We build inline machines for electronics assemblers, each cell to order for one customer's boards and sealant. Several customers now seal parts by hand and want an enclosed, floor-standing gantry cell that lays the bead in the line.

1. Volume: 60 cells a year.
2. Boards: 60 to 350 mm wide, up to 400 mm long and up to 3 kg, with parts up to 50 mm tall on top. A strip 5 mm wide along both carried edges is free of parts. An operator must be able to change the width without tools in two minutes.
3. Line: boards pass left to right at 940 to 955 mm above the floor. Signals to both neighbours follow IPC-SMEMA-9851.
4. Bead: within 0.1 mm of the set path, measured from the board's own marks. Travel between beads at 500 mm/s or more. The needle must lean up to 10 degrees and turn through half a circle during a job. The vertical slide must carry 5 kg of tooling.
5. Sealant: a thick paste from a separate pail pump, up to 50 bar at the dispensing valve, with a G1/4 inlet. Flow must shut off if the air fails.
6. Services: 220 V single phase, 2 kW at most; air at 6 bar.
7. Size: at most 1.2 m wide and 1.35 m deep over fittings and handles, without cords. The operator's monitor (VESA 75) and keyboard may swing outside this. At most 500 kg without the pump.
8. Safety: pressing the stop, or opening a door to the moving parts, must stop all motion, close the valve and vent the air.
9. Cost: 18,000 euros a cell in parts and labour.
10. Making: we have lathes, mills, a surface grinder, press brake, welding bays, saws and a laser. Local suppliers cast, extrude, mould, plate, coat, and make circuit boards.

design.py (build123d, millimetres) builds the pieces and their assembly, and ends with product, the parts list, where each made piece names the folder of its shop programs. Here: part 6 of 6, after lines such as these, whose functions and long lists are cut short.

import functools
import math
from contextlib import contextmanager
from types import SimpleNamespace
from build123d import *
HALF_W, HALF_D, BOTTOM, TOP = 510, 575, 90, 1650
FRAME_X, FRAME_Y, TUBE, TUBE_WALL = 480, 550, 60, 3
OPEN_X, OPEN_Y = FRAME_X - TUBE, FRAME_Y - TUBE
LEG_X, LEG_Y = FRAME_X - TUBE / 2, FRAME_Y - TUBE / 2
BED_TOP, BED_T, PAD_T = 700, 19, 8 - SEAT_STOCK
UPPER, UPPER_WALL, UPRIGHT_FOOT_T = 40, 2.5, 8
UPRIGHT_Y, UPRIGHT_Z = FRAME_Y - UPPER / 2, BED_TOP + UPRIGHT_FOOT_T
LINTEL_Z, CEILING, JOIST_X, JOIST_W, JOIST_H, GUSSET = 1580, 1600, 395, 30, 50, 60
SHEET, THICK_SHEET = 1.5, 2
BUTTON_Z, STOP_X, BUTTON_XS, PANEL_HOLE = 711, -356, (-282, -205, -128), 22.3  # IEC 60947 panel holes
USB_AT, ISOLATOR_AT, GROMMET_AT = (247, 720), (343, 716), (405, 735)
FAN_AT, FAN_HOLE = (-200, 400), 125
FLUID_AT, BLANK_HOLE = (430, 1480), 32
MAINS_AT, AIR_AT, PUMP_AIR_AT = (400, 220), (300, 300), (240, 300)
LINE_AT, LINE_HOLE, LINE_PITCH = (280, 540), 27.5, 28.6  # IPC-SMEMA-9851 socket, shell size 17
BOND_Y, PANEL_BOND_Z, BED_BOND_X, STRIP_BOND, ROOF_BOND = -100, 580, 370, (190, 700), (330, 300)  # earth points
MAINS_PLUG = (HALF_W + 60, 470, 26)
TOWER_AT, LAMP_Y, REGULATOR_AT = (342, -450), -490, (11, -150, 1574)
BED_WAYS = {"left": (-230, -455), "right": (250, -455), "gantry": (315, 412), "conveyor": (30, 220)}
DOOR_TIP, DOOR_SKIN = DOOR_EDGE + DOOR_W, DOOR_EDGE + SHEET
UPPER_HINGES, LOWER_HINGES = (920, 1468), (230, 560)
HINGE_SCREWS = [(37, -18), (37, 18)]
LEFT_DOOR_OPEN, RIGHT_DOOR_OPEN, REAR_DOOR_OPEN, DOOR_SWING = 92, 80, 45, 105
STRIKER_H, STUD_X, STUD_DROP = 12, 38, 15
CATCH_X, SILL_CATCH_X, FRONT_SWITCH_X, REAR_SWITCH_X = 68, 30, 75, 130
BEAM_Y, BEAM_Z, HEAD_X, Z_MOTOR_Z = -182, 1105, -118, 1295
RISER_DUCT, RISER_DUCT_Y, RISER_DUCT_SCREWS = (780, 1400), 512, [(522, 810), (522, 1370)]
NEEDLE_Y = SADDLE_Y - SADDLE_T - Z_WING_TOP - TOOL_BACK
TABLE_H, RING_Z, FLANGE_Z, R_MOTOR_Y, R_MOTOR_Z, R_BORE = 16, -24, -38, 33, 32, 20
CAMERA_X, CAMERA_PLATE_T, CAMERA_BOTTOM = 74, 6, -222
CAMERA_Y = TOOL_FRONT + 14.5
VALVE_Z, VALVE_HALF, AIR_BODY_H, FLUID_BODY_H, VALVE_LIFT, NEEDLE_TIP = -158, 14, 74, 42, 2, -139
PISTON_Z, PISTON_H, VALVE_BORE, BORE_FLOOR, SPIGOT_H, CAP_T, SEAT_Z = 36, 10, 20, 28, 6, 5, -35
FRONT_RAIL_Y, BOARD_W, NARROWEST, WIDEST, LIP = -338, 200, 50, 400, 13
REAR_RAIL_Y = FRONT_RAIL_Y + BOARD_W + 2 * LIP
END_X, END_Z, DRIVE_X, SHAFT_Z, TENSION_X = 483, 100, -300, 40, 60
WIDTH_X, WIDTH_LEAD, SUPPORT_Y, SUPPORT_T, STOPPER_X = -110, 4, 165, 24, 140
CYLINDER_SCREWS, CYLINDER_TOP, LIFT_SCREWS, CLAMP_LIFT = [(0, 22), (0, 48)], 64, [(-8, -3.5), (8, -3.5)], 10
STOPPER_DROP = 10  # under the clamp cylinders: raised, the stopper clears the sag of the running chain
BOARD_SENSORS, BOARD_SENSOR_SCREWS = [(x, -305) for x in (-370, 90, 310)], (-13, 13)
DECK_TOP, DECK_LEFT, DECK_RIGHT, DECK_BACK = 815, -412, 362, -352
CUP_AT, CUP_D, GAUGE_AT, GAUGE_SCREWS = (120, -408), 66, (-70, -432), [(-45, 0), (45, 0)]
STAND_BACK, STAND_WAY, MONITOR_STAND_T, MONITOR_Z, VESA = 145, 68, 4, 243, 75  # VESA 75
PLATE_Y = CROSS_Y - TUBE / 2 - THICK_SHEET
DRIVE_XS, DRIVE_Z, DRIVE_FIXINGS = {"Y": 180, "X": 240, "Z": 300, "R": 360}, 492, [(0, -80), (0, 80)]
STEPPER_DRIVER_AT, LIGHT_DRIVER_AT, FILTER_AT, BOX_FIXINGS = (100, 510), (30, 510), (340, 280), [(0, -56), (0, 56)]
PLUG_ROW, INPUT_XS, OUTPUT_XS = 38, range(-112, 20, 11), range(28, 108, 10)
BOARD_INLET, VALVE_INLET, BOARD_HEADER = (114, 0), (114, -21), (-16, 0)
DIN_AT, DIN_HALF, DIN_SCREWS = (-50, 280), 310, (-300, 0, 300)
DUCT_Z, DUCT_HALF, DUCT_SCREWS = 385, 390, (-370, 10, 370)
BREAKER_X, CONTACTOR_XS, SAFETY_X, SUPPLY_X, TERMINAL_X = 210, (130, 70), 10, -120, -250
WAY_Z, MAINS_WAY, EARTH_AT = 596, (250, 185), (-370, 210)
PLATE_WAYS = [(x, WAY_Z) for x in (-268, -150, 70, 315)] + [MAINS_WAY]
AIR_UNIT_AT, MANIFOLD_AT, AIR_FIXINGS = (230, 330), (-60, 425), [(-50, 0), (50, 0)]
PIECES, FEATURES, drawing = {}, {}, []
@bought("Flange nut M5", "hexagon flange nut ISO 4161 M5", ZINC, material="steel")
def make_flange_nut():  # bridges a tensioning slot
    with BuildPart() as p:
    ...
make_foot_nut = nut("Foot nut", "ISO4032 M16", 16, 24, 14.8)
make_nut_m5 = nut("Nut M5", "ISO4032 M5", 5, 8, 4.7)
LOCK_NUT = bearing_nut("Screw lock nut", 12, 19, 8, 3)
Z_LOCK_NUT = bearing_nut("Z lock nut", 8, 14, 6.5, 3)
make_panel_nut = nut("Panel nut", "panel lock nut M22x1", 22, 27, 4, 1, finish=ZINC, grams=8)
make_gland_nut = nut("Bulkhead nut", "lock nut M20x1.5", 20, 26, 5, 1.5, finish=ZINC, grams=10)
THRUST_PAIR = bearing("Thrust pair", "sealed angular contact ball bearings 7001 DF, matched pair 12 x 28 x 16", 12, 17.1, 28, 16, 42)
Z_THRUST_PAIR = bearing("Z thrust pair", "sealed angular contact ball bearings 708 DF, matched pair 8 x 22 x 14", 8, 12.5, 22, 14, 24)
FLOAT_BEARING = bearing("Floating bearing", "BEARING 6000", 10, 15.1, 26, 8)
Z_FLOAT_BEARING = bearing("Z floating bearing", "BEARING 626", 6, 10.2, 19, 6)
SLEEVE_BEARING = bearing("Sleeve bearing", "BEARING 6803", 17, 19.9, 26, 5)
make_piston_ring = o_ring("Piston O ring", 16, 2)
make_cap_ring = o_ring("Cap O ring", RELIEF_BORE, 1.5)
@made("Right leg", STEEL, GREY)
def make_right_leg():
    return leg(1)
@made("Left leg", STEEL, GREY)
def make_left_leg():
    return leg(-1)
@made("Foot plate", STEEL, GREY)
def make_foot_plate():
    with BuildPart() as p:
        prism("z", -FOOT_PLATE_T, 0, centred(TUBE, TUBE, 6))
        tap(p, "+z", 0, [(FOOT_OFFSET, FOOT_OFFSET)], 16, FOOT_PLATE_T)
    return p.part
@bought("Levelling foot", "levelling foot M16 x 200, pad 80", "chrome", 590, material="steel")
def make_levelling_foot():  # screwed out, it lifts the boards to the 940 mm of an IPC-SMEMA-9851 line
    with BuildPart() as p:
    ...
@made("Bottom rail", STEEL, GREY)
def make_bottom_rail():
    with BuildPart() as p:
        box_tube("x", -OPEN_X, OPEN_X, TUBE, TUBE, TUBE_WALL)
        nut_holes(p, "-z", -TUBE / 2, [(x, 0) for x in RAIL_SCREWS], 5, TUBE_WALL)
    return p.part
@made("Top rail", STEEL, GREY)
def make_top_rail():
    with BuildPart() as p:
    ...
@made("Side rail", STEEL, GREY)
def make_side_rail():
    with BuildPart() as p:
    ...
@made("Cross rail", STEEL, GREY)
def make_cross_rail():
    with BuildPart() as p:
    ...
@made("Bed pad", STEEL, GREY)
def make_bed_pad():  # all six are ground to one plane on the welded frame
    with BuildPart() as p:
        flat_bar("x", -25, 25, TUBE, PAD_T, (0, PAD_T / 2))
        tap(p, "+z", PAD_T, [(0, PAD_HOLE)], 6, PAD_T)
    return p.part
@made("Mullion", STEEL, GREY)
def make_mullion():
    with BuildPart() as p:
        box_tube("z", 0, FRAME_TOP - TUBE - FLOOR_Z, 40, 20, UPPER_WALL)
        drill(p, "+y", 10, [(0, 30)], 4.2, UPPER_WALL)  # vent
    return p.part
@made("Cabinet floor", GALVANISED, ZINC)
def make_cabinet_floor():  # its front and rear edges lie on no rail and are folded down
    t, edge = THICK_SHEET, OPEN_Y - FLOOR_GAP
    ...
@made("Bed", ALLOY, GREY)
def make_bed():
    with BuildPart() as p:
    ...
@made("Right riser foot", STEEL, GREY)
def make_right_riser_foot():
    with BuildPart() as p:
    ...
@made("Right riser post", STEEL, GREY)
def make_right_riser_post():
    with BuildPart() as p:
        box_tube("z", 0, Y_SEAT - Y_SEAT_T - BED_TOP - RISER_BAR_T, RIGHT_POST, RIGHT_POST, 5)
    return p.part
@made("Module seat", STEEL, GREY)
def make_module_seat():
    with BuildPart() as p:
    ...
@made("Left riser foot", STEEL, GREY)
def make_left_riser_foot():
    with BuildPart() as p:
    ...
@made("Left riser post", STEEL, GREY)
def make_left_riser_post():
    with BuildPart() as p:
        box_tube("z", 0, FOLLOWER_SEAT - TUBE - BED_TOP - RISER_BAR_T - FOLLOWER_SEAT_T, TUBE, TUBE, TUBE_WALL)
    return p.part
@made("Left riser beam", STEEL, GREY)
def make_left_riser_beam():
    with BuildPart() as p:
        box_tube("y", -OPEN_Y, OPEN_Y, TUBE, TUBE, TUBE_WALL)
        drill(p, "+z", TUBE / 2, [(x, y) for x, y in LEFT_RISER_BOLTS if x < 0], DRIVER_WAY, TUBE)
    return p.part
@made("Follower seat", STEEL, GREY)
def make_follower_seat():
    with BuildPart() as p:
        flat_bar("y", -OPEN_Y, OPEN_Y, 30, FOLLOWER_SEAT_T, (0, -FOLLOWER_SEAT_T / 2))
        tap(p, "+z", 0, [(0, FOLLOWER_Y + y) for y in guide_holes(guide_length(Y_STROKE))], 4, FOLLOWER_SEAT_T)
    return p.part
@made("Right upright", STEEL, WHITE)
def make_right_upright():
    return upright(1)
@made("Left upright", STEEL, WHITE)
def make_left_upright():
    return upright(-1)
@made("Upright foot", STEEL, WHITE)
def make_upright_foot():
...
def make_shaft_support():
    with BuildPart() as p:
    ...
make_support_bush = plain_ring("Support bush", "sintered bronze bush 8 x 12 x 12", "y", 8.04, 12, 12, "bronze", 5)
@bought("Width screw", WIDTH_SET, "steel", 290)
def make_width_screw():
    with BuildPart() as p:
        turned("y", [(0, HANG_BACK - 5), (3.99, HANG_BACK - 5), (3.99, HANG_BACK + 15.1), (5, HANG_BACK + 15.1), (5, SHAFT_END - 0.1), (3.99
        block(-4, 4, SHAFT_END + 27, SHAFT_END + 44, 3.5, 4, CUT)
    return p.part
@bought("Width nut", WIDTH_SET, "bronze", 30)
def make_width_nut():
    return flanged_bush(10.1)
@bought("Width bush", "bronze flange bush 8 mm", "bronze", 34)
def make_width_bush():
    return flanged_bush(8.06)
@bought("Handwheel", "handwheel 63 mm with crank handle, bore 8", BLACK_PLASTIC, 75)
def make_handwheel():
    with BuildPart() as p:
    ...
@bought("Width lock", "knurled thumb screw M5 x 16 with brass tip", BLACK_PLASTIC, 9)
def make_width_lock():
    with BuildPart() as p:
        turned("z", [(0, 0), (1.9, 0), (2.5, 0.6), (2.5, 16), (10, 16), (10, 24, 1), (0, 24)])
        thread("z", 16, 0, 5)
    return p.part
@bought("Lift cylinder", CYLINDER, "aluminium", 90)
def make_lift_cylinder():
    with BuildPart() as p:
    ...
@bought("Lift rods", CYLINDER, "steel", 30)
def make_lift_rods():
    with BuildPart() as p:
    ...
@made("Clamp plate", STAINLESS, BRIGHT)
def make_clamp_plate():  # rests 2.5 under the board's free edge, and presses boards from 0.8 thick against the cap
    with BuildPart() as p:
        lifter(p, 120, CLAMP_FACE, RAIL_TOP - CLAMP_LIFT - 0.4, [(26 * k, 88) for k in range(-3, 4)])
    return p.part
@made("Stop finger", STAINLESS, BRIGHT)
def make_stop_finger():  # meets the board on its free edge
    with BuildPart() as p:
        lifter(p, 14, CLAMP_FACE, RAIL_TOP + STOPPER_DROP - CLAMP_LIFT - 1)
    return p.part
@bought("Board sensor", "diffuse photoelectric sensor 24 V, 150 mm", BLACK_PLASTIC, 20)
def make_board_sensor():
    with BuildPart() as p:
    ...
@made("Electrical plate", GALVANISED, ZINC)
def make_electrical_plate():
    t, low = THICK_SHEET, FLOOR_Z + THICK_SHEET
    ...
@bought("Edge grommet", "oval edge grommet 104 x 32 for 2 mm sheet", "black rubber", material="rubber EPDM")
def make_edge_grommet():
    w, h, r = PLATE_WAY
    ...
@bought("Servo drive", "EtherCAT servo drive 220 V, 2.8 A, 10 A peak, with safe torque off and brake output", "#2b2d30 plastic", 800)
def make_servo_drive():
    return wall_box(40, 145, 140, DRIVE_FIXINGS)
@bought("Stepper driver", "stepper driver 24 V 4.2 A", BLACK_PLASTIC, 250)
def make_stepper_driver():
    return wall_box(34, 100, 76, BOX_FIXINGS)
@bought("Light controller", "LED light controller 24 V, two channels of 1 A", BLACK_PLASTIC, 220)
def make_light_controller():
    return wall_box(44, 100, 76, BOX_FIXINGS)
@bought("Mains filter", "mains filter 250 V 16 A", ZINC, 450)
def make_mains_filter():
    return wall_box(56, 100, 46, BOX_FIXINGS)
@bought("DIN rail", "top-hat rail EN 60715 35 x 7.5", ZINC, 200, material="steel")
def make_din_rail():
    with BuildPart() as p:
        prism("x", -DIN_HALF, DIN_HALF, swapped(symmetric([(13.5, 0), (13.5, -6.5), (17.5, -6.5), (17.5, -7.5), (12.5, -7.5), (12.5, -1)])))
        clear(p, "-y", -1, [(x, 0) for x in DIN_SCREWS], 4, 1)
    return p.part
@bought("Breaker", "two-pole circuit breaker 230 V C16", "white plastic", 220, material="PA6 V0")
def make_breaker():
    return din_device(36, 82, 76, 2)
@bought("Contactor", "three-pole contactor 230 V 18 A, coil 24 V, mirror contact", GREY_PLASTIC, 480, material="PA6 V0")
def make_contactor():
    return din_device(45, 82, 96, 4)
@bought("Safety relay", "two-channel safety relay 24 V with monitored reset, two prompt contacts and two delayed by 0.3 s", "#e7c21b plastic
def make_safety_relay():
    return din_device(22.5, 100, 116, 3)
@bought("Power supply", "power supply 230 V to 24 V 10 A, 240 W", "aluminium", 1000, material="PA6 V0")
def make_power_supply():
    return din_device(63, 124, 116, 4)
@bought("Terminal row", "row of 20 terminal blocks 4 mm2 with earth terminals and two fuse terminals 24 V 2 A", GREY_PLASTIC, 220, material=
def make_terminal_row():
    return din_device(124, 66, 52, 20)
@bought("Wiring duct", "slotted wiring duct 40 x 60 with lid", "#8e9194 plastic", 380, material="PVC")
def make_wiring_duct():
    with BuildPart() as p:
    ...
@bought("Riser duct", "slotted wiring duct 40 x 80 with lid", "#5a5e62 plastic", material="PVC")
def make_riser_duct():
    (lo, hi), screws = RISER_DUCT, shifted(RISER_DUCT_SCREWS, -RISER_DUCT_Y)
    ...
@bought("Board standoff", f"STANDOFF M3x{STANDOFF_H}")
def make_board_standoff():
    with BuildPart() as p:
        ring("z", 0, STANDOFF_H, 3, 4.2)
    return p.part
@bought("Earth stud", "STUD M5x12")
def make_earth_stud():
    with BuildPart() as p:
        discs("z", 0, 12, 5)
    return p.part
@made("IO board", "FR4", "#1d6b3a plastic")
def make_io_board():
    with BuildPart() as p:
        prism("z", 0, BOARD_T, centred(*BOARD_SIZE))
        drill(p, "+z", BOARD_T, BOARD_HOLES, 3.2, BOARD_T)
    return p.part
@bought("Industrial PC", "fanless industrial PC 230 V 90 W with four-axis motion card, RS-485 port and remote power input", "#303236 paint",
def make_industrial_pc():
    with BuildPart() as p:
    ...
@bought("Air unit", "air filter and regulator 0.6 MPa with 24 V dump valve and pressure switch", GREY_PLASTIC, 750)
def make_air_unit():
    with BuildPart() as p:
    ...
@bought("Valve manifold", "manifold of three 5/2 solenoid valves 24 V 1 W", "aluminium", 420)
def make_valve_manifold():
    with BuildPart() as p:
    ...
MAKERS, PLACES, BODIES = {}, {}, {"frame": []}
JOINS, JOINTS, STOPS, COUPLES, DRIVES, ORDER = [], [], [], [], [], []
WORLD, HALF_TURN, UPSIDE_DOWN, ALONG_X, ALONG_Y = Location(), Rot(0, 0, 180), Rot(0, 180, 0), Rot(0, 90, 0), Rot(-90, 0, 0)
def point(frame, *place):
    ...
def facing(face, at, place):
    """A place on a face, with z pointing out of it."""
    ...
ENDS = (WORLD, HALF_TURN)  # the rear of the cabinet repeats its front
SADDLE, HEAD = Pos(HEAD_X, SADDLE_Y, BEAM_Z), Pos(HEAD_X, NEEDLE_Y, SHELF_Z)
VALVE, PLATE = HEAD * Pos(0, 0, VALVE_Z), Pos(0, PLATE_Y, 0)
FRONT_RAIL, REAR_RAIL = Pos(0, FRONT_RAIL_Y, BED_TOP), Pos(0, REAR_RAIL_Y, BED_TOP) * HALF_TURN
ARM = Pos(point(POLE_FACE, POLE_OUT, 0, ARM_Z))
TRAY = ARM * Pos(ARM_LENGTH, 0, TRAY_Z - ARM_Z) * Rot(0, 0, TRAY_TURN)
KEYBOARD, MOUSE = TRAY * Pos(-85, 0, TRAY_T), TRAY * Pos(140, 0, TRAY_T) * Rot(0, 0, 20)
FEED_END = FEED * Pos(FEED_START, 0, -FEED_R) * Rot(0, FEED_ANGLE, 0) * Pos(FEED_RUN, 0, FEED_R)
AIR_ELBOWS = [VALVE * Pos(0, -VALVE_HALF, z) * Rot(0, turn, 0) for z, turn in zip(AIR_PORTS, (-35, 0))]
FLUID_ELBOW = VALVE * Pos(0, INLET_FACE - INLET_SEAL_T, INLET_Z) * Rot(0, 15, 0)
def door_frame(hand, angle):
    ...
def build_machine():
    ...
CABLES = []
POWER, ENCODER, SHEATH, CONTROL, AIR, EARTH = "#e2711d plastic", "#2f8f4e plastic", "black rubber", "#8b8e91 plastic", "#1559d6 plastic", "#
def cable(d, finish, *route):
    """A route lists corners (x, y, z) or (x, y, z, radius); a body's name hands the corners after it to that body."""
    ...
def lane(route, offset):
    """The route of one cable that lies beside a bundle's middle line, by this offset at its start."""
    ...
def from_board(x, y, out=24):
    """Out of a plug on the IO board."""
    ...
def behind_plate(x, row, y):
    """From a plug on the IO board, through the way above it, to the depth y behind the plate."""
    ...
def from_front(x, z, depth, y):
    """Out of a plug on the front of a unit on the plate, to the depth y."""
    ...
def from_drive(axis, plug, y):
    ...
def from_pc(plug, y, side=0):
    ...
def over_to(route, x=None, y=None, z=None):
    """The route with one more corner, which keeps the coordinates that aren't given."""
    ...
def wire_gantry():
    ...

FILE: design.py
def wire_cabinet():
    lanes = [(PLATE_Y - y, DUCT_Z + z) for z in (-10, -5, 0, 5, 10) for y in range(11, 37, 5)]

    def terminal(x, high):
        return x, DIN_AT[1] + high / 2

    def ducted(d, finish, start, end):
        """From one unit's terminals into the duct by the nearest slot, along it, and out to the other's."""
        y, z = lanes.pop()
        slots = [20 * math.floor(x / 20) + 10 for x, _ in (start, end)]
        cable(d, finish, (slots[0], y, start[1]), (slots[0], y, z), (slots[1], y, z), (slots[1], y, end[1]))

    row = [terminal(TERMINAL_X + x, 66) for x in (-40, -20, 0, 20, 40)]
    first, second, safety, supply = *(terminal(x, 82) for x in CONTACTOR_XS), terminal(SAFETY_X, 100), terminal(SUPPLY_X, 124)
    controls = [(x - 10, DRIVE_Z - 72.5) for x in DRIVE_XS.values()]
    for end in (safety, (LIGHT_DRIVER_AT[0], LIGHT_DRIVER_AT[1] - 50), terminal(SUPPLY_X - 20, 124), *controls):  # 24 V that stays on
        ducted(4, CONTROL, row[4], end)
    for end in (first, second, *controls):  # coil and mirror contact of each contactor; both torque-off channels of each drive
        ducted(4, CONTROL, safety, end)
    for start, end in ((row[3], first), (first, second), (second, (STEPPER_DRIVER_AT[0], STEPPER_DRIVER_AT[1] - 50))):  # 24 V through the third poles
        ducted(4, CONTROL, start, end)
    for start, end in ((terminal(BREAKER_X, 82), terminal(FILTER_AT[0], 100)), (terminal(FILTER_AT[0] - 20, 100), row[0]), (row[1], supply), (row[2], first), (first, second),
                       *((second, (x, DRIVE_Z - 72.5)) for x in DRIVE_XS.values())):
        ducted(4.5, SHEATH, start, end)

    def under_row(x, z):
        return over_to([(TERMINAL_X + x, PLATE_Y - 22, DIN_AT[1] - 33)], z=z)

    (way_x, way_y), isolator = BED_WAYS["right"], (ISOLATOR_AT[0] - 11, 44 - HALF_D, ISOLATOR_AT[1])
    cord = [*over_to([MAINS_PLUG], y=MAINS_AT[0]), (MAINS_PLUG[0], *MAINS_AT), (MAINS_WAY[0], *MAINS_AT), (MAINS_WAY[0], 220, MAINS_WAY[1])]
    cable(9, SHEATH, *over_to(over_to(over_to(cord, y=way_y), z=isolator[2]), y=isolator[1]), isolator)
    route = over_to(over_to([(BREAKER_X, PLATE_Y - 35, DIN_AT[1] - 41)], z=200), y=way_y)
    cable(8, SHEATH, *over_to(over_to(route, z=isolator[2]), y=isolator[1] - 10), (isolator[0], isolator[1] - 10, isolator[2]))
    cable(4, EARTH, *under_row(-56, EARTH_AT[1]), (EARTH_AT[0] + 2.5, PLATE_Y - 7, EARTH_AT[1]))
    route = lane(over_to([(HALF_W - 10, *MAINS_AT), *cord[-2:]], y=PLATE_Y - 18), (0, 0, 6.6))  # the cord's earth core
    cable(4, EARTH, *over_to(route, EARTH_AT[0], PLATE_Y - 7), (EARTH_AT[0], PLATE_Y - 7, EARTH_AT[1] - 2.5))
    cable(7, SHEATH, *under_row(-45, 202), from_pc("mains", 0)[0])
    cable(3, CONTROL, *under_row(40, 202), *from_pc("serial", -60, -6)[::-1])  # the height sensor's 24 V joins its lead at the plug
    cable(5, CONTROL, *over_to(over_to(under_row(50, 222), y=20), z=440), *from_board(*BOARD_INLET, 70)[::-1])
    route = over_to(over_to([(SAFETY_X, PLATE_Y - 35, DIN_AT[1] - 50)], z=215), x=-20, y=20)  # the valves' 24 V drops at once
    cable(5, CONTROL, *over_to(route, z=440), *from_board(*VALVE_INLET, 70)[::-1])
    cable(3, CONTROL, *over_to(from_front(SAFETY_X - 6, DIN_AT[1] - 14, 116, -56), z=430), *from_board(INPUT_XS[7], -PLUG_ROW, 110)[::-1])
    cable(2, CONTROL, *over_to(from_pc("board", -60), z=400), *from_board(*BOARD_HEADER, 60)[::-1])  # 44-way ribbon
    cable(5, ENCODER, *over_to(from_pc("drives", -80, -5), z=350), *from_drive("Y", -2, -72)[::-1])
    for k, (a, b) in enumerate(zip("YXZ", "XZR")):
        cable(5, ENCODER, *from_drive(a, 0, -70), *from_drive(b, -2, -70)[::-1])
    cable(5, CONTROL, *over_to(from_pc("drives", -70, 5), z=365), *from_front(STEPPER_DRIVER_AT[0], STEPPER_DRIVER_AT[1] - 40, 86, -30)[::-1])
    route = over_to(over_to(over_to(from_pc("usb", -95), z=520), way_x - 15, way_y), z=USB_AT[1] + 9)
    cable(4.5, SHEATH, *route, (USB_AT[0], 24 - HALF_D, USB_AT[1] + 9))

    way_x, way_y = BED_WAYS["left"]
    starts = [over_to(from_front(SAFETY_X, DIN_AT[1], 116, -45), x=-100, z=560), over_to(from_pc("remote", -85), z=540),
              over_to(from_front(SAFETY_X + 4, DIN_AT[1] - 14, 116, -62), x=-100, z=560), from_board(INPUT_XS[8], -PLUG_ROW, 110)]  # stop, PC power, reset, test
    for k, (start, x, back) in enumerate(zip(starts, (STOP_X, *BUTTON_XS), (42, 36, 36, 36))):
        route = over_to(over_to(over_to(start, x=way_x - 30 + 20 * k, z=WAY_Z), y=way_y), z=BUTTON_Z)
        cable(4, CONTROL, *route, (x, -505, BUTTON_Z), (x, back - HALF_D, BUTTON_Z))
    for k, plug in enumerate(INPUT_XS[9:11]):  # the needle gauge's two beams
        route = over_to(over_to(over_to(from_board(plug, -PLUG_ROW, 110), x=way_x + 40 + 4 * k, z=WAY_Z), y=way_y + 10 + 4 * k), z=DECK_TOP - 10)
        cable(3, CONTROL, *over_to(route, x=GAUGE_AT[0] - 52))
    for k, (plug, x) in enumerate(zip(OUTPUT_XS[4:6], BUTTON_XS)):  # button lamps
        route = over_to(over_to(over_to(from_board(plug, PLUG_ROW, 120), x=way_x + 20 * k, z=WAY_Z), y=way_y), z=BUTTON_Z + 6)
        cable(3, CONTROL, *route, (x, -505, BUTTON_Z + 6), (x, 36 - HALF_D, BUTTON_Z + 6))
    for plug, hand in zip(OUTPUT_XS[6:], (-1, 1)):
        fan = (hand * (HALF_W - 55), FAN_AT[0] + 52, FAN_AT[1] + 52)
        cable(3, CONTROL, *from_board(plug, PLUG_ROW, 238), fan)
    for hand, heard, told in zip((-1, 1), INPUT_XS[10:], OUTPUT_XS[5:]):  # SMEMA: an input and a dry contact for each neighbour
        for plug, side in ((heard, 1), (told, -1)):
            route = over_to(over_to(behind_plate(plug, side, LINE_AT[0] + 3 * side), x=hand * LEG_X), z=LINE_AT[1])
            cable(3, CONTROL, *over_to(route, x=hand * (HALF_W - 10)))

    way_x, way_y = BED_WAYS["gantry"]
    under_lintel, under_joist = LINTEL_Z - UPPER / 2 - 5, CEILING - 5
    switch_leads = [over_to(over_to(from_front(SAFETY_X - 6 + 4 * k, DIN_AT[1] + 14, 116, -36), x=PLATE_WAYS[2][0] - 40 + 4 * k, z=WAY_Z + 12), y=360 + 4 * k) for k in range(4)]
    starts = switch_leads + [behind_plate(x, 1, 376 + 4 * k) for k, x in enumerate(OUTPUT_XS[:4])]
    ends = [[(s * REAR_SWITCH_X, OPEN_Y + 8 + 2 * s, under_lintel), (s * REAR_SWITCH_X, FRAME_Y - 26, under_lintel)] for s in (-1, 1)]
    ends += [[(JOIST_X + 25, -509, under_joist - 2 - 2 * s), (s * FRONT_SWITCH_X, -509, under_joist - 2 - 2 * s), (s * FRONT_SWITCH_X, 26 - FRAME_Y, under_joist - 2 - 2 * s)] for s in (-1, 1)]
    ends += [[(JOIST_X + 15, LAMP_Y, under_joist - 5), (375, LAMP_Y, under_joist - 5)]]
    ends += [[(JOIST_X + 25, TOWER_AT[1] + v, under_joist), (TOWER_AT[0], TOWER_AT[1] + v, under_joist), (TOWER_AT[0], TOWER_AT[1] + v, TOP + SHEET - 12)] for v in (-3.2, 0, 3.2)]
    for k, (start, end) in enumerate(zip(starts, ends)):
        route = over_to(over_to(over_to(start, x=way_x + 37 + 3.2 * (k % 4)), y=way_y + 4 * (k // 4)), z=BED_TOP + 60)
        route = over_to(route, OPEN_X - 18 + 3.2 * (k % 4), RISER_DUCT_Y - 12 - 3.2 * (k // 4))
        cable(3, SHEATH, *over_to(route, z=end[0][2]), *end)


def wire_conveyor():
    (way_x, way_y), air_y = BED_WAYS["conveyor"], PLATE_Y + 32

    def onto_bed(start, k, d):
        return over_to(over_to(over_to(start, x=way_x - 42 + 6.5 * k, z=640), y=way_y + 10, z=670), z=BED_TOP + d / 2 + 0.2)

    def to_cylinder(d, finish, route, k, z):
        """k counts the rear clamp, the front clamp and the stopper. The leads to the rear rail lie in a loose loop."""
        drop = STOPPER_DROP if k == 2 else 0
        port = point(REAR_RAIL, -21, -3.5, z) if k == 0 else point(FRONT_RAIL, 21 + STOPPER_X * (k - 1), -3.5, z - drop)
        x, low = port[0] + z - 14, route[-1][2]
        if k == 0:
            route = [*over_to(route, y=170), (z - 150, 110, low, 40), "rear rail", (z + 130, 0, low, 40), (x, port[1] + 50, low)]
        else:
            route = [*over_to(route, y=-220), (x, port[1] + 60, low)]
        cable(d, finish, *route, (x, port[1] + drop, low), (x, *port[1:]), port)

    start = over_to(over_to(from_front(STEPPER_DRIVER_AT[0], STEPPER_DRIVER_AT[1] + 40, 86, -15), z=WAY_Z), y=way_y + 10)
    plug = point(FRONT_RAIL, DRIVE_X + 28.5, HANG_BACK - 44, SHAFT_Z)
    cable(5, SHEATH, *over_to(over_to(over_to(over_to(onto_bed(start, 0, 5), y=-265), x=plug[0] + 22), y=plug[1]), z=plug[2]), plug)
    for k, (plug, (x, y)) in zip((1, 8, 12), zip(INPUT_XS, BOARD_SENSORS)):
        route = over_to(over_to(onto_bed(behind_plate(plug, -1, way_y + 10), k, 3), y=-272), x=x)
        cable(3, CONTROL, *route, (x, y + 6, BED_TOP + 8))
    for k, first in enumerate((2, 5, 9)):
        x, z = MANIFOLD_AT[0] + 22 * (k - 1), MANIFOLD_AT[1]
        to_cylinder(3, CONTROL, onto_bed(behind_plate(INPUT_XS[3 + k], -1, way_y + 10), first, 3), k, 29)
        for n in (1, 2):
            to_cylinder(4, AIR, onto_bed(over_to([(x - 15 + 10 * n, PLATE_Y + THICK_SHEET + 52, z + 15)], y=way_y + 10), first + n, 4), k, 27 + 9 * n)
        coil = (x, PLATE_Y + THICK_SHEET + 40, z + 34)
        cable(3, CONTROL, *over_to(behind_plate(OUTPUT_XS[k], -1, coil[1] + 4 * k), x=x, z=z + 80), (x, coil[1] + 4 * k, coil[2]))
    x, z = AIR_UNIT_AT
    for plug, u in ((OUTPUT_XS[3], -30), (INPUT_XS[6], -16)):  # dump valve and pressure switch
        cable(3, CONTROL, *behind_plate(plug, -1, 180), (x + u, air_y, z + 150), (x + u, air_y, z + 56))
    cable(8, AIR, (HALF_W - 10, *AIR_AT), (400, *AIR_AT), (400, air_y, z), (x + 42, air_y, z))
    cable(8, AIR, (x - 42, air_y, z), (100, air_y, z), (100, PLATE_Y + 17, MANIFOLD_AT[1]), (MANIFOLD_AT[0] + 40, PLATE_Y + 17, MANIFOLD_AT[1]))
    outlet = (x - 12, PLATE_Y + THICK_SHEET + 56, z)  # the pail pump's air comes from behind the dump valve
    cable(8, AIR, *over_to([outlet], y=PUMP_AIR_AT[0]), (400, *PUMP_AIR_AT), (HALF_W - 10, *PUMP_AIR_AT))


def wire_earth():
    def lug(key, out=35):
        """From a stud's end straight out."""
        return [point(facing(*BONDS[key]), 0, 0, z) for z in (12, out)]

    def from_plate(y):
        return over_to([(EARTH_AT[0], PLATE_Y - 10, EARTH_AT[1])], y=y)

    cable(4, EARTH, *from_plate(BOND_Y), *lug(("base", -1), 50)[::-1])
    for hand in (-1, 1):
        cable(4, EARTH, *over_to(lug(("base", hand)), z=PANEL_BOND_Z), *lug(("panel", hand))[::-1])
    cable(4, EARTH, *lug(("base", 1), OPEN_X - BED_BOND_X), (BED_BOND_X, BOND_Y, BED_TOP - BED_T - 3))
    way_x, way_y = BED_WAYS["right"]
    route = over_to(over_to(over_to(from_plate(-60), x=way_x - 28), y=way_y), z=BED_TOP + 25)
    cable(4, EARTH, *route, (STRIP_BOND[0], -505, BED_TOP + 25), *lug("strip")[::-1])
    cable(4, EARTH, *lug("strip", HALF_D - THICK_SHEET - UPRIGHT_Y), lug("sill")[0])
    cable(4, EARTH, *lug("joist", JOIST_X - JOIST_W / 2 - ROOF_BOND[0]), lug("roof")[0])


def wire_outside():
    x, y, z = REGULATOR_AT
    cable(14, SHEATH, (x - REGULATOR_HALF, y, z), (-150, y, z, 70), (-150, 40, FLUID_AT[1], 90), (360, *FLUID_AT, 90), (HALF_W - 45, *FLUID_AT))
    # The hose is 1060 mm long: at the far corner of its travel the valve stands 910 mm from the union, and bends of R75 take 100 mm more.
    cable(9, "#d3212a plastic", point(FEED_END, 20, 0, 0), (*point(FEED_END, 58, 0, 0), 80), (372, -90, 1270, 80), "beam", (284, -618, 1267, 80), "saddle", (180, -514, 1197, 80),
          "swivel", (*point(FLUID_ELBOW, 0, -22, 145), 100), point(FLUID_ELBOW, 0, -22, 42))
    for k, (elbow, port) in enumerate(zip(AIR_ELBOWS, (245, 230))):
        side, shrink = 6.6 * k - 3.3, 8 * k
        loop = [point(SADDLE, -30, 9, port), point(SADDLE, -50 - shrink, 9, port), (*point(SADDLE, -56 - shrink, -5, 345 - shrink), 45), (*point(SADDLE, -178 + 2 * shrink, -70, 345 - shrink), 45)]
        fall = [(*point(HEAD, side - 62, -14, 120), 60), (*point(HEAD, side, -4, 45), 40), "swivel", point(HEAD, side, -4, FLANGE_Z - 9)]
        cable(6, AIR, "saddle", *loop, "head", *fall, point(elbow, 0, -8.5, (48, 23)[k]), point(elbow, 0, -8.5, 14))
    for side, hand, angle in (("left", -1, LEFT_DOOR_OPEN), ("right", 1, RIGHT_DOOR_OPEN)):
        door, z = door_frame(hand, angle), UPPER_HINGES[0] - STUD_DROP
        cable(6, EARTH, (hand * OPEN_X, 15 - UPRIGHT_Y, z + 5), (hand * (OPEN_X - 55), 15 - UPRIGHT_Y, z + 5, 30), f"{side} glazed door",
              (*point(door, -hand * STUD_X, 50, z - 5), 30), point(door, -hand * STUD_X, DOOR_SKIN + 10, z))
    doors = [(f"upper rear door {k}", HALF_TURN, hand, REAR_DOOR_OPEN, UPPER_HINGES[0]) for k, hand in ((1, -1), (2, 1))]
    doors += [(f"{side} {kind} door", end, hand, 0, LOWER_HINGES[0]) for side, end in zip(("front", "rear"), ENDS) for kind, hand in (("pull", -1), ("latch", 1))]
    for name, end, hand, angle, z in doors:  # earth straps from a hinge's screw to the door's stud
        leaf, door, (y, drop) = end * door_frame(hand, 0), end * door_frame(hand, angle), HINGE_SCREWS[0]
        screw, stud = point(leaf, -hand * 10.2, y, z + drop - 4), point(door, -hand * STUD_X, DOOR_SKIN + 8, z - STUD_DROP - 2.5)
        cable(4, EARTH, screw, (*screw[:2], z - 68, 25), name, (*stud[:2], z - 68, 25), stud)
    way_x, way_y = BED_WAYS["right"]
    mains = [(TERMINAL_X - 25, PLATE_Y - 22, DIN_AT[1] - 33), (TERMINAL_X - 25, PLATE_Y - 22, 212), (TERMINAL_X - 25, -40, 212)]
    for k, start in enumerate((from_pc("console", -80), mains)):  # video with USB, and the monitor's mains
        v, z = 9.4 * k, GROMMET_AT[1] + 9.4 * k
        route = over_to(over_to(over_to(over_to(start, z=540 + v), way_x + 28 - v, way_y), z=z + 6), way_x + 36 - v, -512)
        route += [(GROMMET_AT[0], -512, z), (GROMMET_AT[0], -612, z), (490 - v, -630, z, 45), "console arm", (*point(ARM, 40 - v, -35, v - 22), 50),
                  (*point(ARM, 215, 0, v - 16), 80), (*point(ARM, 360, 30, v - 75), 70)]
        rise = [(v + 70, 150, -130), (v - 5, STAND_BACK + 40, -20), (v - 5, STAND_BACK + 40, STAND_WAY), (v - 5, STAND_BACK - 17, STAND_WAY), (v - 5, STAND_BACK - 17, MONITOR_Z - 105)]
        cable(9, SHEATH, *route, "console", *[point(TRAY, *q) for q in rise])
    for place, back, x in ((KEYBOARD, 62.5, -30), (MOUSE, 56, 30)):  # to the monitor's hub
        rise = [(x, STAND_BACK - 17, 45), (x, STAND_BACK - 17, MONITOR_Z - 105)]
        cable(3, SHEATH, "console", *[point(place, 0, back + v, z) for v, z in ((0, 12), (8, 12), (18, 28))], *[point(TRAY, *q) for q in rise])


wire_gantry()
wire_cabinet()
wire_conveyor()
wire_earth()
wire_outside()


def copies(name):
    return [place * MAKERS[name]() for place in PLACES[name]]


def needle_to(x, y):
    return {"X": x - HEAD_X, "Y": y - NEEDLE_Y}

BEAD_X, BEAD_FRONT, BEAD_BACK, BEAD_DOWN = 110, FRONT_RAIL_Y + 35, REAR_RAIL_Y - 35, -66

if __name__ == "__main__":
    build_machine()
    assembly = Compound(children=[
        *copies("Right leg"),  # Right leg
        *copies("Side rail"),  # Side rail
        *copies("Left leg"),  # Left leg
        *copies("Foot plate"),  # Foot plate
        *copies("Bottom rail"),  # Bottom rail
        *copies("Top rail"),  # Top rail
        *copies("Cross rail"),  # Cross rail
        *copies("Mullion"),  # Mullion
        *copies("Bed pad"),  # Bed pad
        *copies("Bonding stud"),  # Bonding stud
        *copies("Nut M5"),  # Nut M5
        *copies("Kick plate"),  # Kick plate
        *copies("Button screw M5x12"),  # Button screw M5x12
        *copies("Levelling foot"),  # Levelling foot
        *copies("Foot nut"),  # Foot nut
        *copies("Cabinet floor"),  # Cabinet floor
        *copies("Electrical plate"),  # Electrical plate
        *copies("Edge grommet"),  # Edge grommet
        *copies("Board standoff"),  # Board standoff
        *copies("Earth stud"),  # Earth stud
        *copies("Button screw M5x16"),  # Button screw M5x16
        *copies("Servo drive"),  # Servo drive
        *copies("Stepper driver"),  # Stepper driver
        *copies("Light controller"),  # Light controller
        *copies("Mains filter"),  # Mains filter
        *copies("Button screw M4x12"),  # Button screw M4x12
        *copies("Air unit"),  # Air unit
        *copies("Valve manifold"),  # Valve manifold
        *copies("Wiring duct"),  # Wiring duct
        *copies("DIN rail"),  # DIN rail
        *copies("Breaker"),  # Breaker
        *copies("Contactor"),  # Contactor
        *copies("Safety relay"),  # Safety relay
        *copies("Power supply"),  # Power supply
        *copies("Terminal row"),  # Terminal row
        *copies("IO board"),  # IO board
        *copies("Button screw M3x6"),  # Button screw M3x6
        *copies("Industrial PC"),  # Industrial PC
        *copies("Bed"),  # Bed
        *copies("Cap screw M6x25"),  # Cap screw M6x25
        *copies("Cross guide rail"),  # Cross guide rail
        *copies("Cap screw M4x14"),  # Cap screw M4x14
        *copies("Guide block"),  # Guide block
        *copies("Board sensor"),  # Board sensor
        *copies("Button screw M4x8"),  # Button screw M4x8
        *copies("Conveyor rail"),  # Conveyor rail
        *copies("Chain bed"),  # Chain bed
        *copies("Button screw M4x20"),  # Button screw M4x20
        *copies("Stepper plate"),  # Stepper plate
        *copies("Cap screw M5x16"),  # Cap screw M5x16
        *copies("Stepper stator"),  # Stepper stator
        *copies("Stepper rotor"),  # Stepper rotor
        *copies("Cap screw M4x12"),  # Cap screw M4x12
        *copies("Drive sprocket"),  # Drive sprocket
        *copies("Idler inner ring"),  # Idler inner ring
        *copies("Idler sprocket"),  # Idler sprocket
        *copies("Button screw M5x25"),  # Button screw M5x25
        *copies("Idler spacer"),  # Idler spacer
        *copies("Button screw M5x40"),  # Button screw M5x40
        *copies("Flange nut M5"),  # Flange nut M5
        *copies("Front chain"),  # Front chain
        *copies("Cylinder plate"),  # Cylinder plate
        *copies("Lift cylinder"),  # Lift cylinder
        *copies("Lift rods"),  # Lift rods
        *copies("Cap screw M4x16"),  # Cap screw M4x16
        *copies("Clamp plate"),  # Clamp plate
        *copies("Stop finger"),  # Stop finger
        *copies("Clamp cap"),  # Clamp cap
        *copies("Fixed stand"),  # Fixed stand
        *copies("Square shaft"),  # Square shaft
        *copies("Set screw M4x6"),  # Set screw M4x6
        *copies("Sleeve plate"),  # Sleeve plate
        *copies("Sleeve bearing inner ring"),  # Sleeve bearing inner ring
        *copies("Sleeve bearing outer ring"),  # Sleeve bearing outer ring
        *copies("Keeper washer"),  # Keeper washer
        *copies("Button screw M4x6"),  # Button screw M4x6
        *copies("Sleeve sprocket"),  # Sleeve sprocket
        *copies("Circlip"),  # Circlip
        *copies("Rear chain"),  # Rear chain
        *copies("Sliding stand"),  # Sliding stand
        *copies("Width bush"),  # Width bush
        *copies("Cap screw M4x10"),  # Cap screw M4x10
        *copies("Width screw"),  # Width screw
        *copies("Width nut"),  # Width nut
        *copies("Shaft support"),  # Shaft support
        *copies("Support bush"),  # Support bush
        *copies("Cap screw M5x60"),  # Cap screw M5x60
        *copies("Handwheel"),  # Handwheel
        *copies("Width lock"),  # Width lock
        *copies("Dowel 8x30"),  # Dowel 8x30
        *copies("Right riser foot"),  # Right riser foot
        *copies("Right riser post"),  # Right riser post
        *copies("Module seat"),  # Module seat
        *copies("Cap screw M8x25"),  # Cap screw M8x25
        *copies("Left riser foot"),  # Left riser foot
        *copies("Left riser post"),  # Left riser post
        *copies("Left riser beam"),  # Left riser beam
        *copies("Follower seat"),  # Follower seat
        *copies("Y module body"),  # Y module body
        *copies("Module grommet"),  # Module grommet
        *copies("Cap screw M6x16"),  # Cap screw M6x16
        *copies("Y guide rail"),  # Y guide rail
        *copies("Dowel 4x12"),  # Dowel 4x12
        *copies("Carriage"),  # Carriage
        *copies("Y ball screw"),  # Y ball screw
        *copies("Ball nut"),  # Ball nut
        *copies("Button screw M5x20"),  # Button screw M5x20
        *copies("Thrust block"),  # Thrust block
        *copies("Buffer"),  # Buffer
        *copies("Floating block"),  # Floating block
        *copies("Floating bearing inner ring"),  # Floating bearing inner ring
        *copies("Floating bearing outer ring"),  # Floating bearing outer ring
        *copies("Thrust pair inner ring"),  # Thrust pair inner ring
        *copies("Thrust pair outer ring"),  # Thrust pair outer ring
        *copies("Bearing retainer"),  # Bearing retainer
        *copies("Bearing spacer"),  # Bearing spacer
        *copies("Screw lock nut"),  # Screw lock nut
        *copies("Set screw M3x4"),  # Set screw M3x4
        *copies("Coupling"),  # Coupling
        *copies("Cap screw M3x10"),  # Cap screw M3x10
        *copies("Cap screw M4x25"),  # Cap screw M4x25
        *copies("Motor plate"),  # Motor plate
        *copies("Axis servo stator"),  # Axis servo stator
        *copies("Axis servo rotor"),  # Axis servo rotor
        *copies("Axis servo encoder"),  # Axis servo encoder
        *copies("Fork sensor"),  # Fork sensor
        *copies("Sensor flag"),  # Sensor flag
        *copies("Y module cover"),  # Y module cover
        *copies("Button screw M4x10"),  # Button screw M4x10
        *copies("Module end plate"),  # Module end plate
        *copies("Dowel 5x16"),  # Dowel 5x16
        *copies("Follower foot"),  # Follower foot
        *copies("Driven foot"),  # Driven foot
        *copies("Cap screw M6x20"),  # Cap screw M6x20
        *copies("Back beam"),  # Back beam
        *copies("X module body"),  # X module body
        *copies("X guide rail"),  # X guide rail
        *copies("X ball screw"),  # X ball screw
        *copies("X module cover"),  # X module cover
        *copies("Saddle"),  # Saddle
        *copies("Dispense solenoid"),  # Dispense solenoid
        *copies("Cap screw M3x25"),  # Cap screw M3x25
        *copies("Z module body"),  # Z module body
        *copies("Z guide rail"),  # Z guide rail
        *copies("Flanged guide block"),  # Flanged guide block
        *copies("Z carriage"),  # Z carriage
        *copies("Z ball screw"),  # Z ball screw
        *copies("Z ball nut"),  # Z ball nut
        *copies("Z thrust block"),  # Z thrust block
        *copies("Z top buffer"),  # Z top buffer
        *copies("Cap screw M5x30"),  # Cap screw M5x30
        *copies("Z end plate"),  # Z end plate
        *copies("Z floating bearing inner ring"),  # Z floating bearing inner ring
        *copies("Z floating bearing outer ring"),  # Z floating bearing outer ring
        *copies("Z end buffer"),  # Z end buffer
        *copies("Cap screw M4x20"),  # Cap screw M4x20
        *copies("Z thrust pair inner ring"),  # Z thrust pair inner ring
        *copies("Z thrust pair outer ring"),  # Z thrust pair outer ring
        *copies("Z bearing retainer"),  # Z bearing retainer
        *copies("Z bearing spacer"),  # Z bearing spacer
        *copies("Z lock nut"),  # Z lock nut
        *copies("Z coupling"),  # Z coupling
        *copies("Z motor plate"),  # Z motor plate
        *copies("Z servo stator"),  # Z servo stator
        *copies("Z servo rotor"),  # Z servo rotor
        *copies("Z servo encoder"),  # Z servo encoder
        *copies("Z servo brake"),  # Z servo brake
        *copies("Z cover"),  # Z cover
        *copies("Tool plate"),  # Tool plate
        *copies("Camera plate"),  # Camera plate
        *copies("Camera"),  # Camera
        *copies("Ring light"),  # Ring light
        *copies("Height sensor"),  # Height sensor
        *copies("Head shelf"),  # Head shelf
        *copies("Table housing"),  # Table housing
        *copies("Table ring"),  # Table ring
        *copies("Table pinion"),  # Table pinion
        *copies("R servo stator"),  # R servo stator
        *copies("R servo rotor"),  # R servo rotor
        *copies("R servo encoder"),  # R servo encoder
        *copies("Set screw M4x5"),  # Set screw M4x5
        *copies("Head cheek"),  # Head cheek
        *copies("Cheek grommet"),  # Cheek grommet
        *copies("Swivel flange"),  # Swivel flange
        *copies("Valve hanger"),  # Valve hanger
        *copies("Valve air body"),  # Valve air body
        *copies("Stem seal"),  # Stem seal
        *copies("Valve piston"),  # Valve piston
        *copies("Piston O ring"),  # Piston O ring
        *copies("Valve stem"),  # Valve stem
        *copies("Valve spring"),  # Valve spring
        *copies("Cap O ring"),  # Cap O ring
        *copies("Valve cap"),  # Valve cap
        *copies("Stroke seal washer"),  # Stroke seal washer
        *copies("Stroke seal lip"),  # Stroke seal lip
        *copies("Stroke screw"),  # Stroke screw
        *copies("Dowel 3x10"),  # Dowel 3x10
        *copies("Valve fluid body"),  # Valve fluid body
        *copies("Cap screw M3x50"),  # Cap screw M3x50
        *copies("Nozzle seal washer"),  # Nozzle seal washer
        *copies("Nozzle seal lip"),  # Nozzle seal lip
        *copies("Valve nozzle"),  # Valve nozzle
        *copies("Needle"),  # Needle
        *copies("Needle nut"),  # Needle nut
        *copies("Air elbow"),  # Air elbow
        *copies("Inlet seal washer"),  # Inlet seal washer
        *copies("Inlet seal lip"),  # Inlet seal lip
        *copies("Fluid elbow"),  # Fluid elbow
        *copies("Tilt plate"),  # Tilt plate
        *copies("Cap screw M3x12"),  # Cap screw M3x12
        *copies("Right upright"),  # Right upright
        *copies("Side lintel"),  # Side lintel
        *copies("Left upright"),  # Left upright
        *copies("Upright foot"),  # Upright foot
        *copies("Lintel gusset"),  # Lintel gusset
        *copies("Sill rail"),  # Sill rail
        *copies("Header rail"),  # Header rail
        *copies("Rear lintel"),  # Rear lintel
        *copies("Joist"),  # Joist
        *copies("Cross joist"),  # Cross joist
        *copies("Chamber lamp"),  # Chamber lamp
        *copies("Regulator bracket"),  # Regulator bracket
        *copies("Fluid regulator"),  # Fluid regulator
        *copies("Button screw M5x10"),  # Button screw M5x10
        *copies("Feed tube"),  # Feed tube
        *copies("Hose union"),  # Hose union
        *copies("Door switch"),  # Door switch
        *copies("X chain tray"),  # X chain tray
        *copies("Button screw M3x8"),  # Button screw M3x8
        *copies("X chain fixed end"),  # X chain fixed end
        *copies("X chain loop"),  # X chain loop
        *copies("X chain middle"),  # X chain middle
        *copies("X chain moving end"),  # X chain moving end
        *copies("X chain bracket"),  # X chain bracket
        *copies("Y chain arm"),  # Y chain arm
        *copies("Y chain tray"),  # Y chain tray
        *copies("Y chain fixed end"),  # Y chain fixed end
        *copies("Y chain loop"),  # Y chain loop
        *copies("Y chain middle"),  # Y chain middle
        *copies("Y chain moving end"),  # Y chain moving end
        *copies("Left post cover"),  # Left post cover
        *copies("Post cap"),  # Post cap
        *copies("Right post cover"),  # Right post cover
        *copies("Console post cover"),  # Console post cover
        *copies("Pole bracket"),  # Pole bracket
        *copies("Pole"),  # Pole
        *copies("Pole collar"),  # Pole collar
        *copies("Arm tube"),  # Arm tube
        *copies("Arm hub"),  # Arm hub
        *copies("Arm bush"),  # Arm bush
        *copies("Cable clip"),  # Cable clip
        *copies("Set screw M5x6"),  # Set screw M5x6
        *copies("Pole backing bar"),  # Pole backing bar
        *copies("Button screw M6x16"),  # Button screw M6x16
        *copies("Deck pillar"),  # Deck pillar
        *copies("Gauge pillar"),  # Gauge pillar
        *copies("Deck skin"),  # Deck skin
        *copies("Gauge hatch"),  # Gauge hatch
        *copies("Needle gauge"),  # Needle gauge
        *copies("Button screw M4x25"),  # Button screw M4x25
        *copies("Purge cup"),  # Purge cup
        *copies("Control strip"),  # Control strip
        *copies("Strip ledge"),  # Strip ledge
        *copies("Stop guard"),  # Stop guard
        *copies("Stop button"),  # Stop button
        *copies("Lit button"),  # Lit button
        *copies("Plain button"),  # Plain button
        *copies("Isolator"),  # Isolator
        *copies("Isolator knob"),  # Isolator knob
        *copies("Panel nut"),  # Panel nut
        *copies("Grommet"),  # Grommet
        *copies("USB socket"),  # USB socket
        *copies("Magnetic catch"),  # Magnetic catch
        *copies("Button screw M4x16"),  # Button screw M4x16
        *copies("Glazed door"),  # Glazed door
        *copies("Hinge door leaf"),  # Hinge door leaf
        *copies("Hinge frame leaf"),  # Hinge frame leaf
        *copies("Door earth stud"),  # Door earth stud
        *copies("Door bar"),  # Door bar
        *copies("Window stile"),  # Window stile
        *copies("Door striker"),  # Door striker
        *copies("Pane"),  # Pane
        *copies("Button screw M3x12"),  # Button screw M3x12
        *copies("Bow handle"),  # Bow handle
        *copies("Rear door"),  # Rear door
        *copies("Flush pull"),  # Flush pull
        *copies("Pull door"),  # Pull door
        *copies("Latch door"),  # Latch door
        *copies("Latch housing"),  # Latch housing
        *copies("Latch barrel"),  # Latch barrel
        *copies("Latch cam"),  # Latch cam
        *copies("Riser duct"),  # Riser duct
        *copies("Left side panel"),  # Left side panel
        *copies("Filter fan"),  # Filter fan
        *copies("Line socket"),  # Line socket
        *copies("Blanking grommet"),  # Blanking grommet
        *copies("Right side panel"),  # Right side panel
        *copies("Mains gland"),  # Mains gland
        *copies("Air inlet"),  # Air inlet
        *copies("Fluid inlet"),  # Fluid inlet
        *copies("Bulkhead nut"),  # Bulkhead nut
        *copies("Mains plug"),  # Mains plug
        *copies("Roof"),  # Roof
        *copies("Green tier"),  # Green tier
        *copies("Amber tier"),  # Amber tier
        *copies("Red tier"),  # Red tier
        *copies("Tower base"),  # Tower base
        *copies("Tray swivel"),  # Tray swivel
        *copies("Dowel 6x24"),  # Dowel 6x24
        *copies("Swivel washer"),  # Swivel washer
        *copies("Monitor stand"),  # Monitor stand
        *copies("Keyboard tray"),  # Keyboard tray
        *copies("Monitor"),  # Monitor
        *copies("Screen"),  # Screen
        *copies("Keyboard"),  # Keyboard
        *copies("Mouse"),  # Mouse
        *copies("Rivet nut M3"),  # Rivet nut M3
        *copies("Rivet nut M4"),  # Rivet nut M4
        *copies("Rivet nut M5"),  # Rivet nut M5
    ])

    product = {
        "name": "Inline sealant dispensing gantry for circuit boards",
        "yearly": 60,

        "pieces": {name: PIECES[name] for name in PLACES},
        "bodies": BODIES,
        "joins": JOINS,
        "joints": JOINTS,
        "stops": STOPS,
        "couples": COUPLES,
        "drives": DRIVES,
        "tools": [{"on": "Needle-1", "at": point(VALVE, 0, 0, NEEDLE_TIP), "payload_kg": 5}],
        "springs": [{"copy": "Valve spring-1", "from": ["stem", point(VALVE, 0, 0, PISTON_Z + PISTON_H)], "to": ["swivel", point(VALVE, 0, 0, AIR_BODY_H - SPIGOT_H)]}],
        # Rails
        #   220 V, 9 A: cord 3 x 2.5 mm2, gland, isolator 20 A, breaker C16, filter 16 A, terminal row; from there the PC (0.4 A), the monitor (0.1 A) and the power supply (1.2 A).
        #   220 V for the drives, 7.3 A: two poles each of two contactors of 18 A in series, 2.5 mm2.
        #   24 V that stays on, 2.5 A of the power supply's 10: terminal row; IO board 1.1 A behind its 3 A fuse, each drive's control plug (Z brake 0.3 A), light 0.2 A, safety relay and coils 0.6 A.
        #     The thin leads that don't come from the IO board lie behind the row's two 2 A fuses: one for the height sensor, one for the safety relay with its coils, door switches and the valves, 1 A in all.
        #   24 V that the stop circuit cuts, 3.2 A: stepper driver 2.8 A through the third poles of both contactors; the IO board's valve inlet 0.4 A, behind its 1 A fuse, through a prompt contact of the safety relay.
        #   Earth, 2.5 mm2: stud on the electrical plate, terminal row, a core to each motor; leads to studs on the base frame, strip, upper frame, side panels, roof and doors, and to a screw in the bed.
        # Motors
        #   Y and X servos, 2.8 A, peak 8.4 A; Z servo, 1.5 A, peak 4.5 A; R servo, 1 A, peak 3 A: a servo drive each (10 A peak), orange cable 4 x 0.75 mm2.
        #   Z brake: the Z drive's brake output, two more cores in the Z motor's cable. Encoders: each to its drive, green cable. The drives hang on the PC's EtherCAT line.
        #   Conveyor stepper, 2.8 A: stepper driver (4.2 A), black cable 4 x 0.5 mm2; its pulses come from the PC's motion card.
        # Inputs of the IO board, one lead each: nine fork sensors, R home sensor, three board sensors, three reed switches, pressure switch, safety relay's signal, test button,
        #   the needle gauge's two beams, SMEMA board available (left) and machine ready (right).
        # Outputs of the IO board, 0.5 A and one lead each. On the rail that stays on: chamber lamp, three tower tiers, two button lamps, two fans (one in, one out).
        #   On the rail that is cut: three manifold valves, dump valve, dispense solenoid, and a dry SMEMA contact to each side.
        # Camera: the PC's powered Ethernet port. Height sensor: the PC's RS-485 port, with 24 V in the same lead. Ring light: the light controller. First lit button: the PC's remote power input.
        # The stop button and the four door switches go in two channels to the safety relay. Its prompt contacts signal the PC to brake the axes and cut the valves' 24 V:
        #   the valve closes by its spring, and the dump valve vents the cylinders and the pail pump.
        #   0.3 s later its delayed contacts drop both contactors and the torque of all four drives: the conveyor stops, and the Z brake closes by its spring. The second lit button resets the relay through both mirror contacts.
        "cables": CABLES,
        "order": ORDER,
        "show": [
            {"move": {"stopper": CLAMP_LIFT, "conveyor": 420, **needle_to(BEAD_X - CAMERA_X, BEAD_FRONT - CAMERA_Y)}, "seconds": 1},
            {"move": {"front clamp": CLAMP_LIFT, "rear clamp": CLAMP_LIFT, **needle_to(-BEAD_X, BEAD_FRONT)}, "seconds": 0.5},
            {"move": {"Z": BEAD_DOWN}, "seconds": 0.5},
            {"move": {"valve": VALVE_LIFT, **needle_to(BEAD_X, BEAD_FRONT)}, "seconds": 0.9},
            {"move": {"R": 80, **needle_to(BEAD_X, BEAD_BACK)}, "seconds": 0.7},
            {"move": {"R": 0, **needle_to(-BEAD_X, BEAD_BACK)}, "seconds": 0.9},
            {"move": {"R": -80, **needle_to(-BEAD_X, BEAD_FRONT)}, "seconds": 0.7},
            {"move": {"valve": 0, "Z": 0, "R": 0, "stopper": 0, "front clamp": 0, "rear clamp": 0}, "seconds": 0.5},
            {"move": {"conveyor": 880, **needle_to(*CUP_AT)}, "seconds": 1.1},
        ],
        "carries": [{"on": ["Chain bed-1", "Chain bed-2"], "newtons": 30}],
        "spec": {
            "grams": 430000,
            "volts": 220,
            "watts": 2000,
            "mates": [["Valve fluid body-1", "G1/4"], ["Monitor stand-1", f"VESA {VESA}"], ["Stepper plate-1", "NEMA 23"]],
            "loads": [{"in": "Valve air body-1", "bar": 6}, {"in": "Valve fluid body-1", "bar": 50}, {"in": "Feed tube-1", "bar": 50}],
            "flows": [{"of": "sealant", "bar": 50, "in": point(FLUID_ELBOW, 0, -22, 38), "out": point(VALVE, 0, 0, NOZZLE_Z + LUER_END), "open": {"valve": VALVE_LIFT}, "shut": {"valve": 0}, "bore": 1}],
        },
    }
